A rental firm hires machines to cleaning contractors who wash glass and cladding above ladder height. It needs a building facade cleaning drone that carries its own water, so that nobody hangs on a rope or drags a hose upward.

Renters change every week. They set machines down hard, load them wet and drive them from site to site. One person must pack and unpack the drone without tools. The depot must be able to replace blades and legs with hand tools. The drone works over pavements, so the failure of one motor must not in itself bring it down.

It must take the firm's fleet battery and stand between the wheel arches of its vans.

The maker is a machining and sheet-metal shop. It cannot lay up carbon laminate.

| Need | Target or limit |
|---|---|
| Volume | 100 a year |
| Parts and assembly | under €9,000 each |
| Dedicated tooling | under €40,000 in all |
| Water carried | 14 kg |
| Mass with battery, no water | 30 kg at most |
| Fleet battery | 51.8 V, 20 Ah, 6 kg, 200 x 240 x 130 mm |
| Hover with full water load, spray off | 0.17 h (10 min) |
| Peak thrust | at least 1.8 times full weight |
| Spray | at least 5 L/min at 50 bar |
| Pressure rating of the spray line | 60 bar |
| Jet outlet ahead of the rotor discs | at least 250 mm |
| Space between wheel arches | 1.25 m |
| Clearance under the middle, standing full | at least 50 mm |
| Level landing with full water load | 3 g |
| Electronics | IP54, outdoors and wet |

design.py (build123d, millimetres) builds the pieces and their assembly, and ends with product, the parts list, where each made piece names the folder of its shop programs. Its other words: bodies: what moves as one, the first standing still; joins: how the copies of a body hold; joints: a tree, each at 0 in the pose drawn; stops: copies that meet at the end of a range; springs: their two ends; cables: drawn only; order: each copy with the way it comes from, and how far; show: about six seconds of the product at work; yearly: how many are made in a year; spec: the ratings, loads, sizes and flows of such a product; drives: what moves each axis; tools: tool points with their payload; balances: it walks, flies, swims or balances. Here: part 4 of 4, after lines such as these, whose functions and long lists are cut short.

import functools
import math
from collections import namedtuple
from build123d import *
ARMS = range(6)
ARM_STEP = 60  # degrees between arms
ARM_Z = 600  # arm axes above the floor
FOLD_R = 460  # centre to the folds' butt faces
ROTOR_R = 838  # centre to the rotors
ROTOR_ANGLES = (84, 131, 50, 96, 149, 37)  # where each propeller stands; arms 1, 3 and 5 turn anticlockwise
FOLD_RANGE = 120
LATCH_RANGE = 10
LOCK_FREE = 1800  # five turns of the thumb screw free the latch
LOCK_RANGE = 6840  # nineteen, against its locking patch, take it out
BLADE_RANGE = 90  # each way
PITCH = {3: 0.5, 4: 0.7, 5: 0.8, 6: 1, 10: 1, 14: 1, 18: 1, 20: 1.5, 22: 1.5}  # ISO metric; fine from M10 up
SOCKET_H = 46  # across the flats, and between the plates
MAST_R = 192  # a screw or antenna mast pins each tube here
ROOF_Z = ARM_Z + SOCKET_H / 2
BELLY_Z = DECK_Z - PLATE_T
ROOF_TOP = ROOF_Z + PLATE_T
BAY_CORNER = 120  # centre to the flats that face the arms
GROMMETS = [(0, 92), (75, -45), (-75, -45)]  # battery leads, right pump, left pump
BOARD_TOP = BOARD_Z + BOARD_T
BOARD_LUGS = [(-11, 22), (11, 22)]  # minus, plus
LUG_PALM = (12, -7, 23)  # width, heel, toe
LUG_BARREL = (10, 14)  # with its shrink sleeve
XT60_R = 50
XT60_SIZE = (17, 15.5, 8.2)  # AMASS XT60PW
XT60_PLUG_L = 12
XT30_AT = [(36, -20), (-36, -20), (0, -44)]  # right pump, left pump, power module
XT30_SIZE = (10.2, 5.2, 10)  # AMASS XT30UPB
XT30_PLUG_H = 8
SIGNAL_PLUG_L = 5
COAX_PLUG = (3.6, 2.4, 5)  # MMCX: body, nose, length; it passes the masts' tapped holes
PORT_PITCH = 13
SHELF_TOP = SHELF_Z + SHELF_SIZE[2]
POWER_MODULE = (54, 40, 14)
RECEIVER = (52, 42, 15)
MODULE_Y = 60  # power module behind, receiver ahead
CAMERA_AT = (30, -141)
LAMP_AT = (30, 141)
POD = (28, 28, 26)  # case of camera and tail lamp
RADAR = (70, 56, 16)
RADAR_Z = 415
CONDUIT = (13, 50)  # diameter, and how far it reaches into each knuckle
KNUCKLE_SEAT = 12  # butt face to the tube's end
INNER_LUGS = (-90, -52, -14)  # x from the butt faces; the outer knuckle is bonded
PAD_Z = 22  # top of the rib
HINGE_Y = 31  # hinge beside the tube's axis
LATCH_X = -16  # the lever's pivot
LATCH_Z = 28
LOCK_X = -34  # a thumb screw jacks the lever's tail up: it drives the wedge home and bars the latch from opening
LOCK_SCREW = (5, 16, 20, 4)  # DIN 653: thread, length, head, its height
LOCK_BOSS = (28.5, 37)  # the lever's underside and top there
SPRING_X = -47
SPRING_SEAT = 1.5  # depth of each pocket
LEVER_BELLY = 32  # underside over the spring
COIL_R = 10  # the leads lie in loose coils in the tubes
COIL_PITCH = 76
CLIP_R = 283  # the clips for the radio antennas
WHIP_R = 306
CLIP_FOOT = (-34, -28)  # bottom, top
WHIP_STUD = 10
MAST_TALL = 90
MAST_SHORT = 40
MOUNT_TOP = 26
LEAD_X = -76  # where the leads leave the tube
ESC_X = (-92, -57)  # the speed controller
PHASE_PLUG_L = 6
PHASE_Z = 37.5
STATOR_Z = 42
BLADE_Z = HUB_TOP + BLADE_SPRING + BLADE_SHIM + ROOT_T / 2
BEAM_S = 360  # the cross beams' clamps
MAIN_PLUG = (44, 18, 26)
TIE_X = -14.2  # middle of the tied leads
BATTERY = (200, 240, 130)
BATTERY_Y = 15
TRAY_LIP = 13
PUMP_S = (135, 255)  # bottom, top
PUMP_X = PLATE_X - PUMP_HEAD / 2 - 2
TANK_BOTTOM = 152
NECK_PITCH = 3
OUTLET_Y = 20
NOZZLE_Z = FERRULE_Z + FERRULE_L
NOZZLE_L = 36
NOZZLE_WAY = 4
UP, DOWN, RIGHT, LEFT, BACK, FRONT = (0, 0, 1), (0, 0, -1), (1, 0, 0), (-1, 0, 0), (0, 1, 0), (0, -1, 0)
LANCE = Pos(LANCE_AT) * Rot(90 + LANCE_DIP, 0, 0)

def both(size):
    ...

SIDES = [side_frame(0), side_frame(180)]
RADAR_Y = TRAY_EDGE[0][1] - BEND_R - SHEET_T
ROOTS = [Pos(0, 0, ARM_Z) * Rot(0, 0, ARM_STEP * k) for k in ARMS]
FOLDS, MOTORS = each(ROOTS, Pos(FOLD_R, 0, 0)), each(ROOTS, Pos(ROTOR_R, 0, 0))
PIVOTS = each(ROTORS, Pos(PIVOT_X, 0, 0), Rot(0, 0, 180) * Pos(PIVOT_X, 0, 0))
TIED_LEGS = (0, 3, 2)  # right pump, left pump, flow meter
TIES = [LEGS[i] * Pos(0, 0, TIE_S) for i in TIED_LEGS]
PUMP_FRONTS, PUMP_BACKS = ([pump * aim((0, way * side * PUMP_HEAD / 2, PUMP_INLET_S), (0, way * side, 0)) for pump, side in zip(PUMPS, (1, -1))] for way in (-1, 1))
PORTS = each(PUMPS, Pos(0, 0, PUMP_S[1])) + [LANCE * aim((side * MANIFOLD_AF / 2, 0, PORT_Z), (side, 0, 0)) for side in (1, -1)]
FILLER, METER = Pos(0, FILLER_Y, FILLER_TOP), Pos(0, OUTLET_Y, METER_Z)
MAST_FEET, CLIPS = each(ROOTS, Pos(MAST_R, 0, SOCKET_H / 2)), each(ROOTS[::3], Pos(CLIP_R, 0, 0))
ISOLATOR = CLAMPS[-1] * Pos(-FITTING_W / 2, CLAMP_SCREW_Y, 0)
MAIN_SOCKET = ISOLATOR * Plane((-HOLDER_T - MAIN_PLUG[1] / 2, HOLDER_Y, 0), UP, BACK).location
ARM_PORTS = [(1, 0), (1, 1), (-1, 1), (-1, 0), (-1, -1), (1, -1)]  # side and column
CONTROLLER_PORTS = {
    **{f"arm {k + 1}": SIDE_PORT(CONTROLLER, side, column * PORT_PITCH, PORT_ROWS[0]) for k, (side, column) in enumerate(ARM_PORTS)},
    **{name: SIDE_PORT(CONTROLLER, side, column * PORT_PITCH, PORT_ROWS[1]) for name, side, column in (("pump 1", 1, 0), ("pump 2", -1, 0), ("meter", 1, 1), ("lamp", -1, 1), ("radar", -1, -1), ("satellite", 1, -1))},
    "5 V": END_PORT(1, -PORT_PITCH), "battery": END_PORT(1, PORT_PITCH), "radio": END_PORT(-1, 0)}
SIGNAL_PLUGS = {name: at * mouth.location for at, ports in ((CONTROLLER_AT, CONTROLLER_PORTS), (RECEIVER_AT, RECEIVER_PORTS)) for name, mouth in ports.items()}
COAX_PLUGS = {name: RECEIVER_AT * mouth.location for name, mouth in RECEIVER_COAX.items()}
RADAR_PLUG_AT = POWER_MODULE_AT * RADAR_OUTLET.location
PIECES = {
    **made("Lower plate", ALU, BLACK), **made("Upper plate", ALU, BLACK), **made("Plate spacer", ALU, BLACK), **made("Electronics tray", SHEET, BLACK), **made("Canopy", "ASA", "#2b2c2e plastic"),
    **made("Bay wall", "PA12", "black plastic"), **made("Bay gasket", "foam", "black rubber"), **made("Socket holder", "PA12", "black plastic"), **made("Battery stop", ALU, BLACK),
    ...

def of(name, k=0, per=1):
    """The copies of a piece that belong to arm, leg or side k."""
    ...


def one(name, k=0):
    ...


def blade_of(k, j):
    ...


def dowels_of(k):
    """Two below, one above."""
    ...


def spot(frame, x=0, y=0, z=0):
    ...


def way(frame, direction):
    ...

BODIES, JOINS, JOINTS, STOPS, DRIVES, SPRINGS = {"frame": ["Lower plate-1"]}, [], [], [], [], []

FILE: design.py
for k in ARMS:
    n, hand = k + 1, -1 if k % 2 else 1
    BODIES[f"arm {n}"] = [copy for name, per in (("Outer knuckle", 1), ("Outer tube", 1), ("Lead bush", 1), ("Motor mount", 1), ("Mount screw", 3), ("Arm plug", 1), ("Speed controller", 1), ("Controller screw", 2),
                                                 ("Motor base", 1), ("Motor screw", 4), ("Motor stator", 1), ("Lower bearing outer ring", 1), ("Upper bearing outer ring", 1), ("Wave washer", 1),
                                                 ("Hinge bush", 2), ("Friction washer", 1), ("Clocking screw", 1), ("Phase plug", 1))
                          for copy in of(name, k, per)] + of("Locating screw", k, 2)[1:] + of("Fold bush", k, 2)[1:]
    BODIES[f"latch {n}"], BODIES[f"lock {n}"] = of("Latch lever", k), of("Lock screw", k)
    BODIES[f"rotor {n}"] = [copy for name, per in (("Motor bell", 1), ("Motor rotor ring", 1), ("Motor shaft", 1), ("Lower bearing inner ring", 1), ("Upper bearing inner ring", 1), ("Bearing spacer", 1),
                                                   ("Shaft washer", 1), ("Shaft screw", 1), ("Hub", 1), ("Hub screw", 4), ("Pivot sleeve", 2), ("Pivot washer", 2), ("Pivot shim", 2), ("Pivot spring", 2),
                                                   ("Hub strap", 1), ("Pivot screw", 2)) for copy in of(name, k, per)]
    JOINS += [[one(a, k), one(b, k), how] for a, b, how in (
        ("Inner tube", "Arm socket", "glue"), ("Inner knuckle", "Inner tube", "clamp"), ("Outer knuckle", "Outer tube", "glue"), ("Motor mount", "Outer tube", "clamp"),
        ("Arm plug", "Outer tube", "glue"), ("Motor stator", "Motor base", "glue"), ("Motor rotor ring", "Motor bell", "glue"),
        ("Motor shaft", "Motor bell", "press"), ("Lower bearing outer ring", "Motor base", "press"), ("Lead bush", "Outer tube", "press"),  # the ring goes in with retaining compound for press fits, good to 150 C
        ("Friction washer", "Outer knuckle", "glue"), ("Phase plug", "Speed controller", "press"),
        ("Upper bearing outer ring", "Motor base", "glue"))]  # the wave washer preloads the bearings while the retaining compound sets
    JOINS += [[one("XT60 socket", k), "Distribution board-1", "solder"], [one("XT60 plug", k), one("XT60 socket", k), "press"]]  # every plug holds by its sprung contacts
    JOINS += [[bush, one("Outer knuckle", k), "press"] for bush in of("Hinge bush", k, 2)] + [[pin, one("Arm socket", k), "press"] for pin in dowels_of(k)]
    JOINS.append([one("Arm grommet", k), "Bay wall-1", "snap"])
    freed = {f"lock {n}": LOCK_FREE}
    stowed = {**freed, f"latch {n}": LATCH_RANGE, f"rotor {n}": hand * ((ARM_STEP * k - ROTOR_ANGLES[k]) % 360 + 90), f"blade {n}a": BLADE_RANGE - 5, f"blade {n}b": 5 - BLADE_RANGE}
    JOINTS += [{"name": f"latch {n}", "type": "hinge", "on": "frame", "moves": f"latch {n}", "at": spot(FOLDS[k], LATCH_X, 0, LATCH_Z), "axis": way(FOLDS[k], FRONT), "range": [0, LATCH_RANGE], "after": freed},
               {"name": f"lock {n}", "type": "screw", "on": f"latch {n}", "moves": f"lock {n}", "at": spot(FOLDS[k], LOCK_X, 0, LOCK_BOSS[1]), "axis": UP, "pitch": PITCH[LOCK_SCREW[0]], "range": [0, LOCK_RANGE],
                "comes_out": True},
               {"name": f"fold {n}", "type": "hinge", "on": "frame", "moves": f"arm {n}", "at": spot(FOLDS[k], 0, HINGE_Y), "axis": UP, "range": [0, FOLD_RANGE], "after": stowed,
                "holds_by": [one("Latch lever", k), one("Outer knuckle", k)]},  # open; folded, it is the friction washer that holds
               {"name": f"rotor {n}", "type": "hinge", "on": f"arm {n}", "moves": f"rotor {n}", "at": spot(MOTORS[k], z=STATOR_Z), "axis": [0, 0, hand]}]
    for j, letter in enumerate("ab"):
        BODIES[f"blade {n}{letter}"] = [blade_of(k, j)]
        JOINTS.append({"name": f"blade {n}{letter}", "type": "hinge", "on": f"rotor {n}", "moves": f"blade {n}{letter}", "at": spot(PIVOTS[2 * k + j], z=BLADE_Z), "axis": UP,
                       "range": [-BLADE_RANGE, BLADE_RANGE], "holds_by": [one("Pivot shim", 2 * k + j), blade_of(k, j)]})  # spinning pulls it straight against this friction
        STOPS += [{"joint": f"blade {n}{letter}", "at": end, "between": [blade_of(k, j), one("Hub", k)]} for end in both(2 * BLADE_RANGE)]
    STOPS += [{"joint": f"fold {n}", "at": end, "between": [one("Outer knuckle", k), one("Inner knuckle", k)]} for end in (0, FOLD_RANGE)]
    STOPS += [{"joint": f"latch {n}", "at": end, "between": [one("Latch lever", k), one(knuckle, k)]} for end, knuckle in ((0, "Outer knuckle"), (LATCH_RANGE, "Inner knuckle"))]
    STOPS.append({"joint": f"lock {n}", "at": 0, "between": [one("Lock screw", k), one("Inner knuckle", k)]})
    SPRINGS.append({"copy": one("Latch spring", k), "from": ["frame", spot(FOLDS[k], SPRING_X, 0, PAD_Z - SPRING_SEAT)], "to": [f"latch {n}", spot(FOLDS[k], SPRING_X, 0, LEVER_BELLY + SPRING_SEAT)]})
    DRIVES.append({"joint": f"rotor {n}", "by": [one("Motor stator", k), one("Motor rotor ring", k)], "rated": 2.5, "peak": 5, "speed": 4600 * 6, "brake": False})
BODIES["cap"] = ["Filler cap-1", "Cap gasket-1", "Cap vent-1"]
JOINTS.append({"name": "cap", "type": "screw", "on": "frame", "moves": "cap", "at": spot(FILLER), "axis": UP, "pitch": NECK_PITCH, "range": [0, 1440], "comes_out": True})
JOINS += [[one("Leg clamp", 6 * side + 2 * row + end), one("Leg", 2 * side + end), "clamp"] for side in (0, 1) for row in range(3) for end in (0, 1)] + [["Leg clamp-13", "Leg-2", "clamp"]]
JOINS += [[one(name, i), one("Skid", i // 2), "press"] for name in ("Skid sleeve", "Skid plug") for i in range(4)]
JOINS += [[one("Tank nut", i), "Tank-1", "crimp"] for i in range(4)]  # set with a rivet nut tool
JOINS += [[one("Grommet", i), "Lower plate-1", "snap"] for i in range(3)] + [[one("Canopy nut", i), "Upper plate-1", "press"] for i in range(6)]
JOINS += [[one("Cable tie", i), one("Leg", leg), "tie"] for i, leg in enumerate(TIED_LEGS)]
JOINS += [[one("Bay gasket", i), one(seat), "glue"] for i, seat in enumerate(("Lower plate", "Bay wall", "Upper plate"))] + [["Bay vent-1", "Bay wall-1", "snap"]]
JOINS += [[one("Signal plug", i), "Flight controller-1" if name in CONTROLLER_PORTS else "Receiver-1", "press"] for i, name in enumerate(SIGNAL_PLUGS)]
JOINS += [[plug, "Receiver-1", "press"] for plug in of("Antenna plug", 0, len(COAX_PLUGS))] + [["Supply plug-1", "Power module-1", "press"]]
JOINS += [join for i in range(3) for join in ([one("XT30 socket", i), "Distribution board-1", "solder"], [one("XT30 plug", i), one("XT30 socket", i), "press"])]
# The tubes and the elbow's stem are "pressed" into push-in fittings, where collets hold and O-rings seal them; the "tied" straps close by hook and loop
JOINS += [join for i, name in enumerate(("Right", "Left")) for join in (
    [one("Pressure hose", i), one("Hose end", i), "crimp"], [one("Pressure hose", i), one("Hose end", i + 2), "crimp"], [f"{name} suction hose-1", "Hose tee-1", "press"],
    [f"{name} suction hose-1", f"{name} inlet fitting-1", "press"], [one("Antenna clip", i), one("Inner tube", 3 * i), "clamp"], [one("Battery strap", i), "Battery-1", "tie"],
    [one("Antenna bush", i), one("Inner tube", 3 * i), "press"], [one("Battery pad", i), "Battery tray-1", "glue"])]
# Neck and boss are spin-welded; pad, power module and receiver are "glued" with foam tape, the lance's screwed fittings with their sealing compound
JOINS += [[one(a), one(b), how] for a, b, how in (
    ("Filler neck", "Tank", "weld"), ("Outlet boss", "Tank", "weld"), ("Cap gasket", "Filler cap", "press"), ("Cap vent", "Filler cap", "snap"), ("Tank breather", "Tank", "snap"),
    ("Hose elbow", "Flow meter", "press"), ("Drop hose", "Hose elbow", "press"), ("Drop hose", "Hose tee", "press"), ("Lance block", "Lance root", "clamp"), ("Lance joiner", "Lance root", "glue"),
    ("Lance manifold", "Lance root", "glue"), ("Coupling spigot", "Lance tube", "glue"), ("Lance ferrule", "Lance tube", "glue"), ("Battery plug", "Battery socket", "press"), ("Damping pad", "Electronics tray", "glue"),
    ("Flight controller", "Damping pad", "glue"), ("Power module", "Electronics tray", "glue"), ("Receiver", "Electronics tray", "glue"))]


# ---- Order of assembly
WORLD = Pos()


def put(copies, direction=None, travel=30, frame=WORLD):
    step = {"put": [copies] if isinstance(copies, str) else list(copies)}
    return {**step, "from": way(frame, direction), "travel": travel} if direction else step


def group(name, *steps):
    return {"group": name, "steps": list(steps)}


def laid(copy, how):
    return {"put": [copy], "in_place": how}


def arm_steps(k):
    at = lambda name, direction=None, travel=30, per=1: put(of(name, k, per), direction, travel, ROOTS[k])
    take = lambda name, direction, travel: put(f"@{name} {k + 1}", direction, travel, ROOTS[k])
    rings = lambda place: put([one(f"{place} bearing {part} ring", k) for part in ("outer", "inner")], DOWN, 50)
    pins, guides, bushes, dowels = of("Locating screw", k, 2), of("Fold bush", k, 2), of("Hinge bush", k, 2), dowels_of(k)
    root_pin = (one("RTK antenna"), one("Root screw"), one("Root screw", 1), one("RTK antenna", 1), one("Root screw", 2), one("Satellite antenna"))[k]  # clocks the tube while its bond sets
    return [group(f"bell {k + 1}", at("Motor bell"), at("Motor rotor ring", DOWN), at("Motor shaft", UP, 70)),
            group(f"motor {k + 1}", at("Motor base"), at("Wave washer", DOWN, 50), rings("Upper"), at("Bearing spacer", DOWN, 50), rings("Lower"), at("Motor stator", UP, 40),
                  take("bell", UP, 60), at("Shaft washer", DOWN), at("Shaft screw", DOWN)),
            group(f"outer knuckle {k + 1}", at("Outer knuckle"), put(bushes[0], UP), put(bushes[1], DOWN), at("Friction washer", DOWN), put(guides[1], RIGHT, 50, ROOTS[k])),
            group(f"outer arm {k + 1}", at("Outer tube"), take("outer knuckle", LEFT, 50), put(pins[1], UP), at("Motor mount", RIGHT, 110), at("Clocking screw", UP), at("Mount screw", FRONT, 40, 3),
                  at("Arm plug", RIGHT), at("Lead bush", UP), at("Speed controller", UP), at("Controller screw", UP, 40, 2), at("Phase plug", RIGHT, 10), take("motor", UP, 40), at("Motor screw", DOWN, 70, 4)),
            group(f"inner knuckle {k + 1}", at("Inner knuckle"), put(guides[0], LEFT, 110, ROOTS[k])),
            group(f"whole arm {k + 1}", at("Arm socket"), put(dowels[:2], DOWN), put(dowels[2], UP), at("Inner tube", RIGHT, 80), put(root_pin, UP),
                  *([put(one("Antenna clip", k // 3), RIGHT, 190, ROOTS[k]), put(one("Antenna bush", k // 3), FRONT, 10, ROOTS[k])] if k % 3 == 0 else []),
                  take("inner knuckle", RIGHT, 110), put(pins[0], UP), at("Knuckle screw", FRONT, 40, len(INNER_LUGS)), take("outer arm", RIGHT, 30),
                  at("Hinge sleeve", UP), at("Hinge spring", UP), at("Hinge screw", UP, 60), at("Hinge shim", DOWN), at("Hinge washer", DOWN), at("Hinge nut", DOWN),
                  at("Latch spring", UP), at("Latch lever", UP), at("Latch screw", FRONT, 35), at("Latch nut", BACK, 12), at("Lock screw", UP)),
            take("whole arm", UP, 70), put(of("Socket screw", k, 4), DOWN)]


def propeller_steps(k):
    pair = lambda name: put(of(name, k, 2), UP)
    return [put(of("Hub", k), UP), put(of("Hub screw", k, 4), UP), pair("Pivot sleeve"), pair("Pivot spring"), pair("Pivot shim"), put([blade_of(k, 0), blade_of(k, 1)], UP),
            pair("Pivot washer"), put(of("Hub strap", k), UP), pair("Pivot screw")]


def side_steps(i):
    at = lambda copies, direction, travel=50: put(copies, direction, travel, SIDES[i])
    tees, sleeves, plugs, clamps, screws = of("Skid tee", i, 2), of("Skid sleeve", i, 2), of("Skid plug", i, 2), of("Leg clamp", i, 6), of("Clamp screw", i, 6)
    ahead = (FRONT, BACK) if i == 0 else (BACK, FRONT)
    return [group(f"pump {i + 1}", put(of("Pump", i)), at(one(("Right", "Left")[i] + " inlet fitting"), ahead[0]), at(of("Port plug", i), ahead[1]), at(of("Sealing ring", i), UP), at(of("Hose end", i), UP)),
            group(f"side {i + 1}", put(of("Skid", i)), *[at(pieces[end], direction, 260) for end, direction in enumerate((FRONT, BACK)) for pieces in (tees, sleeves, plugs)],
                  at(of("Leg", i, 2), UP), *[at(clamps[2 * row:2 * row + 2], UP, 440) for row in range(3)], *([at("Leg clamp-13", UP, 160)] if i == 0 else []),
                  at(of("Leg socket", i, 2), UP), at(of("Cross bolt", i, 6), RIGHT), at(of("Cross bolt nut", i, 6), LEFT), at(of("Pump plate", i), LEFT), at(screws[:4], LEFT),
                  at(f"@pump {i + 1}", LEFT), at(of("Pump screw", i, 4), RIGHT), *([at("@isolator", LEFT), at(of("Holder screw"), LEFT)] if i == 0 else [])),
            put(f"@side {i + 1}", DOWN, 40), put(of("Leg screw", i, 4), UP, 80)]


PAST_MAST = [[0, 0, 70], [0, 16, 0], [0, 0, 100]]  # roof and canopy step back past the tall mast's dish
ORDER = [
    put("Lower plate-1"), put(of("Grommet", 0, 3), UP), put("Lance block-1", DOWN), put(of("Block screw", 0, 4), UP), put(["Camera-1", "Tail lamp-1"], DOWN), put(of("Pod screw", 0, 4), UP),
    put(of("Standoff", 0, 4), UP), put(of("Board screw", 0, 4), DOWN),
    group("board", put("Distribution board-1"), put(of("XT60 socket", 0, 6) + of("XT30 socket", 0, 3), UP), put(of("Cable lug", 0, 2), UP), put(of("Lug washer", 0, 4), UP), put(of("Lug screw", 0, 4), UP), put(of("Lug nut", 0, 4), DOWN)),
    put("@board", UP), put(of("Board screw", 1, 4), UP), put("Bay gasket-1", UP, 50), put(of("Plate spacer", 0, 8), UP),
    group("bay", put("Bay wall-1"), *[put(one("Arm grommet", k), RIGHT, 10, ROOTS[k]) for k in ARMS], put("Bay vent-1", BACK, 15), put("Bay gasket-2", UP)), put("@bay", UP, 60), *[step for k in ARMS for step in arm_steps(k)],
    *[put(one("XT60 plug", k), RIGHT, 10, ROOTS[k]) for k in ARMS], put(of("XT30 plug", 0, 3), UP),
    group("roof", put("Upper plate-1"), put(of("Canopy nut", 0, 6), DOWN), put(of("Standoff", 1, 4), UP), put(of("Tray screw", 0, 4), DOWN), put("Bay gasket-3", UP)),
    {"put": ["@roof"], "path": PAST_MAST}, put(of("Socket screw", 1, 24), UP),
    group("isolator", put("Socket holder-1"), put("Battery socket-1", LEFT, 20, ISOLATOR), put(of("Plug screw", 0, 2), RIGHT, 20, ISOLATOR)),
    *side_steps(0), *side_steps(1),
    *[step for i, direction in enumerate((FRONT, BACK)) for step in (put(one("Cross beam", i), direction), put([one("Clamp screw", 4 + i), one("Clamp screw", 11 - i)], direction, 40))],
    group("tray", put("Battery tray-1"), put(of("Battery pad", 0, 2), UP), put("Wall radar-1", FRONT), put(of("Radar screw", 0, 2), BACK),
          put("Battery stop-1", UP), put(of("Stop screw", 0, 2), UP), put(of("Stop nut", 0, 2), DOWN)), {"put": ["@tray"], "path": [[0, 0, 6], [0, -320, 0]]},
    put(of("Beam screw", 0, 4), UP), put(of("Beam nut", 0, 4), DOWN, 10),
    group("meter", put("Flow meter-1"), put("Strainer-1", UP), put("Outlet seal-1", UP, 60)),
    group("tank", put("Tank-1"), put("Filler neck-1", UP), put("Outlet boss-1", DOWN), put(of("Tank nut", 0, 4), UP), put("Tank breather-1", UP), put(of("Tank spacer", 0, 4), UP), put("@meter", DOWN, 70)),
    {"put": ["@tank"], "path": [[0, 0, -36], [0, -400, 0]]}, put(of("Tank screw", 0, 4), UP, 45),
    group("root", put("Lance root-1"), put("Lance joiner-1", UP, 40, LANCE)), put("@root", UP, 200, LANCE), put("Lance manifold-1", DOWN, 40, LANCE), put(of("Lance screw", 0, 2), RIGHT, 30),
    group("nozzle", put("Nozzle-1"), put("Nozzle seal-1", DOWN, 20, LANCE), put("Fan tip-1", UP, 20, LANCE)),
    group("lance", put("Coupling spigot-1"), put("Coupling seal-1", DOWN, 20, LANCE), put("Coupling nut-1", UP, 70, LANCE), put("Lance tube-1", UP, 40, LANCE), put("Lance ferrule-1", UP, 40, LANCE),
          put("@nozzle", UP, 20, LANCE)), put("@lance", UP, 40, LANCE),
    *[put(one(name, 2 + i), direction, 20) for i, direction in enumerate((RIGHT, LEFT)) for name in ("Sealing ring", "Hose end")],
    # the pressure hoses come crimped to their swivel ends, and the suction tubes are bent by hand and pushed home
    *[laid(copy, "threaded") for copy in of("Pressure hose", 0, 2)], put("Hose elbow-1", DOWN, 20), put("Drop hose-1", FRONT, 20), put("Hose tee-1", FRONT, 16),
    laid("Right suction hose-1", "threaded"), laid("Left suction hose-1", "threaded"),
    put("Electronics tray-1", UP), put(of("Tray screw", 1, 4), UP), put(["Damping pad-1", "Power module-1", "Receiver-1"], UP), put("Flight controller-1", UP),
    *[put(one(plug, i), UP, 7, at) for plug, places in (("Signal plug", SIGNAL_PLUGS), ("Antenna plug", COAX_PLUGS)) for i, at in enumerate(places.values())],
    put("Supply plug-1", UP, 7, RADAR_PLUG_AT), *[laid(copy, "tied") for copy in of("Cable tie", 0, 3)],
    {"put": ["Canopy-1"], "path": PAST_MAST}, put(of("Canopy washer", 0, 6), UP, 60), put(of("Canopy screw", 0, 6), UP, 60),
    *[step for i, at in enumerate(CLIPS) for step in (put(one("Clip screw", i), FRONT, 30, at), put(one("Clip nut", i), BACK, 30, at), put(one("Antenna nut", i), RIGHT, 30, at), put(one("Radio antenna", i), DOWN))],
    {"put": ["Battery-1"], "path": [[0, 0, TRAY_LIP + 2], [0, 300, 0]]}, *[laid(copy, "tied") for copy in of("Battery strap", 0, 2)], put("Battery plug-1", BACK),
    group("cap", put("Filler cap-1"), put("Cap gasket-1", DOWN), put("Cap vent-1", UP)), put("@cap", UP), *[step for k in ARMS for step in propeller_steps(k)]]


# ---- Cables
def lead(d, colour, *points):
    """Points are (body, place) or (body, place, direction); where none is given, the cable heads from its last point to its next."""
    through = []
    for i, (body, at, *given) in enumerate(points):
        heading = Vector(given[0]) if given else (Vector(points[min(i + 1, len(points) - 1)][1]) - Vector(at)).normalized() + (Vector(at) - Vector(points[i - 1][1])).normalized()
        through.append([body, [round(v, 2) for v in at], [round(v, 4) for v in heading.normalized()]])
    return {"d": d, "finish": f"{colour} rubber", "through": through}


def run(frame, *points, body="frame"):
    """Points (x, y, z) or (x, y, z, direction) in a frame."""
    return [(body, spot(frame, *p[:3]), *[way(frame, d) for d in p[3:]]) for p in points]


def coil(x, turns, y, z):
    """Loose turns along a tube, starting on the side of (y, z); each gives 22 of the 62 of slack that a fold takes."""
    angles = [math.atan2(z + 3, y) + i * math.pi / 2 for i in range(4 * turns + 1)]
    return [(x + i * COIL_PITCH / 4, COIL_R * math.cos(a), COIL_R * math.sin(a), (COIL_PITCH / math.tau, -COIL_R * math.sin(a), COIL_R * math.cos(a))) for i, a in enumerate(angles)]


def through_arm(k, y, z, rise_x, rise_y):
    """From the bay's grommet through both tubes, slack for the fold, and up into the speed controller."""
    return run(ROOTS[k], (BAY_INSIDE, y, z, RIGHT), (CLIP_R, y, z, RIGHT), *coil(FOLD_R - 150, 1, y, z), (FOLD_R - CONDUIT[1], y, z + 2, RIGHT), (FOLD_R - KNUCKLE_SEAT, y, z + 2, RIGHT)) + run(
        ROOTS[k], (FOLD_R + KNUCKLE_SEAT, y, z + 2, RIGHT), (FOLD_R + CONDUIT[1], y, z + 2, RIGHT), *coil(FOLD_R + 76, 2, y, z), (ROTOR_R + rise_x - 50, y, z, RIGHT), (ROTOR_R + rise_x - 15, rise_y, z, RIGHT),
        (ROTOR_R + rise_x, rise_y, z + 15, UP), (ROTOR_R + rise_x, rise_y, MOUNT_TOP, UP), body=f"arm {k + 1}")


def port(name):
    """The back of a plug on flight controller or receiver."""
    return run(SIGNAL_PLUGS[name], (0, 0, SIGNAL_PLUG_L, DOWN)) if name in SIGNAL_PLUGS else run(COAX_PLUGS[name], (0, 0, COAX_PLUG[2], DOWN))


def down_mast(k, high):
    return run(ROOTS[k], (MAST_R, 0, SOCKET_H / 2 + high, DOWN), (MAST_R, 0, 14, DOWN), (MAST_R - 8, 0, 6, LEFT), (BAY_INSIDE, 0, 6, LEFT))


def up_rear(x, side):
    """A thin lead from the rear grommet up to the side of the electronics tray."""
    return run(WORLD, (x, 101, BELLY_Z, UP), (x, 101, 596, UP), (x + side * 14, 86, 612), (side * 46, 58, 624))


def backward(points):
    return [(body, at, *[[-v for v in d] for d in given]) for body, at, *given in points[::-1]]


# Rails:
#   51.8 V, 125 A hovering with both pumps and 351 A peak: battery (500 A, 400 A fuse) -> keyed plug, the isolator (400 A peak) -> two 16 mm2 leads -> lugs on the distribution board.
#     Six XT60 outlets, 17 A hovering and 55 A peak each -> two 12 AWG leads through the arm, in a conduit across the fold -> speed controller (80 A) -> MR60 plug, three phase leads -> stator.
#     Two XT30 outlets, 10 A each -> two-core lead -> pump with its own driver. One XT30 outlet, 1 A -> power module. Their ceramic fuses break 10 kA.
#   5 V, 5 A from the power module: flight controller, and from it flow meter, tail lamp and the satellite receiver on the tall mast.
#   12 V, 3 A from the power module: one lead to the receiver, which feeds the camera, and a two-core lead on the supply plug to the wall radar.
# Signals: flight controller -> each speed controller and pump (PWM with ground); radar (CAN; the lance's fixed echoes are masked); flow meter (pulses); receiver <- two whips, two RTK antennas, camera.
#   The satellite receiver carries the compass, far from the battery's leads, and reports by CAN through a four-core lead.
#   The battery reports charge, current, cell voltages and temperature by CAN through the plug's signal poles, and the power module the bus voltage; on either the controller warns, then lands.
# The motors have no brakes or encoders. There is no stop button: the radio disarms motors and pumps, and the battery plug isolates them.
CABLES, PLUG_END, PLUG_Z, BOX_Z = [], XT60_R + XT60_SIZE[0] + XT60_PLUG_L, BOARD_TOP + XT60_SIZE[2] / 2 - ARM_Z, SHELF_TOP + 7
XT30_TOP, BAY_INSIDE, BATTERY_BACK = BOARD_TOP + XT30_SIZE[2] + XT30_PLUG_H, BAY_CORNER - 8, BATTERY_Y + BATTERY[1] / 2
for k, (out, column) in enumerate(ARM_PORTS):
    for side, colour in ((1, "red"), (-1, "black")):
        CABLES.append(lead(4.5, colour, *run(ROOTS[k], (PLUG_END, side * 3.6, PLUG_Z, RIGHT)), *through_arm(k, side * 2.3, -3.5, LEAD_X + 2, side * 2.4)))
    bend = run(WORLD, (out * 56, column * 25, SHELF_TOP + 2), (out * 50, column * 58, ROOF_TOP + 2)) if column else run(WORLD, (out * 64, 0, SHELF_TOP - 2))
    CABLES.append(lead(2.5, "white", *backward(port(f"arm {k + 1}")), *bend, *run(ROOTS[k], (94, 0, 10)), *through_arm(k, 0, 0.5, LEAD_X - 3.5, 0)))
    CABLES.append(lead(CONDUIT[0], "black", *run(FOLDS[k], (-CONDUIT[1], 0, 0, RIGHT), (-KNUCKLE_SEAT, 0, 0, RIGHT)), *run(FOLDS[k], (KNUCKLE_SEAT, 0, 0, RIGHT), (CONDUIT[1], 0, 0, RIGHT), body=f"arm {k + 1}")))
    for y, colour in ((-6, "red"), (0, "yellow"), (6, "blue")):
        CABLES.append(lead(3, colour, *run(MOTORS[k], (ESC_X[1] + PHASE_PLUG_L, y, PHASE_Z, RIGHT), (-34, y, PHASE_Z, RIGHT), body=f"arm {k + 1}")))
for (x, y), side, colour in zip(BOARD_LUGS, (-1, 1), ("black", "red")):
    barrel = BOARD_TOP + LUG_BARREL[0] / 2 + 0.5
    CABLES.append(lead(8, colour, *run(WORLD, (x, y + LUG_PALM[2] + LUG_BARREL[1], barrel, BACK), (x, 68, barrel, BACK), (side * 4.2, 93, BELLY_Z, DOWN), (30 + side * 4, 106 + side * 5, 547),
                                       (85, 120 + side * 6, 538 + side * 5), (128, 114 + side * 6, 506 + side * 3)), *run(MAIN_SOCKET, (MAIN_PLUG[0] / 2, 0, 8.5 + side * 4.2, LEFT))))
    CABLES.append(lead(8, colour, *run(MAIN_SOCKET, (side * 11, 0, 2 * MAIN_PLUG[2], UP), (side * 12, -23, 88)), *run(WORLD, (82, 178, 425 + side * 10), (62, BATTERY_BACK, 415 + side * 10, FRONT))))
for i, side in enumerate((1, -1)):
    (x, y), (gx, gy) = XT30_AT[i], GROMMETS[i + 1]
    down_leg = lambda d: run(WORLD, (gx, gy - d, BELLY_Z, DOWN), (side * 104, -50 - d, 520)) + run(TIES[i], (TIE_X, side * (1.4 - d), 6, DOWN), (TIE_X, side * (1.4 - d), -6, DOWN)) + run(
        SIDES[i], *[(-24, -side * (41 + d), s, DOWN) for s in (BEAM_S + 10, PUMP_S[0])], (-33, -side * 20, PUMP_S[0] - 23 - d), (PUMP_X, side * d, PUMP_S[0], UP))
    CABLES.append(lead(5, "black", *run(WORLD, (x, y, XT30_TOP, UP), ((x + gx) / 2, (y + gy) / 2, XT30_TOP + 21), (gx, gy, XT30_TOP - 4, DOWN)), *down_leg(0)))
    CABLES.append(lead(2.5, "black", *backward(port(f"pump {i + 1}")), *run(WORLD, (side * 66, -20, SHELF_TOP + 6), (gx + side * 2, gy - 5, ROOF_Z - 6, DOWN)), *down_leg(4)))
    at, radio = ROOTS[3 * i], lambda y: run(WORLD, (side * 60, y + 14, ROOF_TOP + 8), (side * 50, y, BOX_Z - 2))
    CABLES.append(lead(1.8, "black", *run(at, (WHIP_R, 0, CLIP_FOOT[0] + WHIP_STUD, UP), (WHIP_R, -5.5, -18.6, FRONT), (WHIP_R, -18, -15), (WHIP_R, -27, -6, UP), (WHIP_R, -21, 0, BACK), (WHIP_R, -15, 0, BACK),
                                          (WHIP_R - 7, -8, 1, LEFT), (BAY_INSIDE, -7, 2, LEFT), (92, -side * 14, 8)), *radio(-50), *port(f"whip {i + 1}")))
    CABLES.append(lead(1.8, "black", *down_mast(3 * i, MAST_SHORT), *run(at, (92, -side * 10, 14)), *radio(-58), *port(f"RTK {i + 1}")))
CABLES += [
    # the mast's lead passes the socket's tapped hole and the grommet with bare crimped contacts, which then click into their plug
    lead(2.5, "black", *down_mast(5, MAST_TALL), *run(ROOTS[5], (94, 4, 15)), *run(WORLD, (48, -56, ROOF_TOP + 12), (54, -24, SHELF_TOP + 16)), *port("satellite")),
    lead(4, "red", *run(WORLD, (*XT30_AT[2], XT30_TOP, UP), (-8, -26, 633), (-34, 30, 632), (-54, 56, 638), (-44, 68, BOX_Z), (-POWER_MODULE[0] / 2, 68, BOX_Z, RIGHT))),
    lead(3, "red", *run(WORLD, (-PORT_PITCH, MODULE_Y - POWER_MODULE[1] / 2, BOX_Z + 1.5, FRONT)), *port("5 V")),
    lead(3, "red", *run(WORLD, (-POWER_MODULE[0] / 2, 50, BOX_Z + 3, LEFT), (-48, 30, BOX_Z + 17), (-48, -26, BOX_Z + 17), (-48, -58, BOX_Z + 8)), *port("12 V")),
    lead(3, "white", *run(WORLD, (0, RECEIVER[1] / 2 - MODULE_Y, BOX_Z + 1.5, BACK)), *port("radio")),
    lead(3, "white", *run(MAIN_SOCKET, (0, 0, 2 * MAIN_PLUG[2], UP), (0, -23, 88)), *run(WORLD, (82, 178, 425), (62, BATTERY_BACK, 415, FRONT))),
    lead(3, "white", *run(MAIN_SOCKET, (MAIN_PLUG[0] / 2, -6, 8.5, RIGHT)), *run(WORLD, (120, 126, 502), (82, 132, 540), (28, 118, 552)), *up_rear(4, 1), *run(WORLD, (52, 42, 642), (38, 37, 651, LEFT), (22, 37, 651, LEFT)), *port("battery")),
    lead(3, "black", *run(WORLD, (CAMERA_AT[0], CAMERA_AT[1] + POD[1] / 2, 558, BACK), (42, -92, 552), (66, -56, 556), (70, -49, BELLY_Z, UP), (66, -54, 615), (52, -70, BOX_Z - 4)), *port("camera")),
    lead(3, "black", *run(WORLD, (LAMP_AT[0] - POD[0] / 2, LAMP_AT[1], 556, LEFT), (0, 122, 555)), *up_rear(-4, -1), *run(WORLD, (-58, 28, SHELF_TOP + 6)), *port("lamp")),
    lead(3, "black", *run(WORLD, (-RADAR[0] / 2, RADAR_Y - 8, RADAR_Z, LEFT), (-62, -128, 440), (-70, -112, 510), (-70, -60, 545), (-70, -49, BELLY_Z, UP), (-66, -44, 620), (-58, -26, SHELF_TOP + 8)), *port("radar")),
    lead(3, "black", *run(WORLD, (-RADAR[0] / 2, RADAR_Y - 8, RADAR_Z + 4, LEFT), (-58, -128, 441), (-66, -112, 510), (-66, -60, 543), (-67, -45, BELLY_Z, UP), (-68, -43, 598), (-70, -20, 620),
                          (-72, -8, BOX_Z + 14), (-60, 30, BOX_Z + 14), (-48, 57, BOX_Z + 5)), *run(RADAR_PLUG_AT, (0, 0, SIGNAL_PLUG_L, DOWN))),
    lead(3, "black", *run(METER, (0, 17, -17, BACK)), *run(WORLD, (-40, 100, 135), (-128, 150, 210), (-172, 134, 300), (-174, 114, 364)), *run(TIES[2], (TIE_X, 0, -6, UP), (TIE_X, 0, 6, UP)),
         *run(WORLD, (-112, 86, 505), (-40, 106, 547)), *up_rear(0, 1), *run(WORLD, (58, 28, SHELF_TOP + 6)), *port("meter"))]

FREED = {f"lock {k + 1}": LOCK_FREE for k in ARMS}
STOWED = {joint: value for fold in JOINTS for joint, value in fold.get("after", {}).items() if joint not in FREED}
FOLDED = {f"fold {k + 1}": FOLD_RANGE for k in ARMS}
SHOW = [{"move": FREED, "seconds": 0.3}, {"move": STOWED, "seconds": 0.5}, {"move": FOLDED, "seconds": 1}, {"move": dict.fromkeys(FOLDED, 0), "seconds": 1},
        {"move": dict.fromkeys(STOWED, 0), "seconds": 0.5}, {"move": dict.fromkeys(FREED, 0), "seconds": 0.3},
        {"move": {f"rotor {k + 1}": 1800 for k in ARMS}, "seconds": 3, "steady": True}]

product = {
    "name": "Six-rotor facade washing drone",
    "yearly": 100,
    "pieces": PIECES, "bodies": BODIES, "joins": JOINS, "joints": JOINTS, "stops": STOPS, "springs": SPRINGS, "drives": DRIVES, "cables": CABLES, "order": ORDER, "show": SHOW,
    "balances": True,
    "tools": [{"on": "Tank-1", "at": [0, OUTLET_Y, TANK_BOTTOM + 1], "payload_kg": 14}],
    "spec": {"grams": 27000,
             "volts": 51.8, "watts": 5400, "run_hours": 0.17, "use": "outdoor, wet",  # hovering with a full tank, the pumps off
             "ip": 54,  # the bay is shut by its wall, gaskets and grommets; the units outside it are sealed
             "loads": [{"on": "Motor base-1", "newtons": 145, "way": UP}, {"in": "Lance tube-1", "bar": 60}],
             "flows": [{"of": "water", "bar": 0, "in": [0, OUTLET_Y, TANK_BOTTOM], "out": spot(PUMP_FRONTS[0], z=-12), "bore": 8},
                       {"of": "water", "bar": 60, "in": spot(PORTS[0], z=-3), "out": spot(LANCE, z=NOZZLE_Z + NOZZLE_L - 12), "bore": NOZZLE_WAY}]},
}
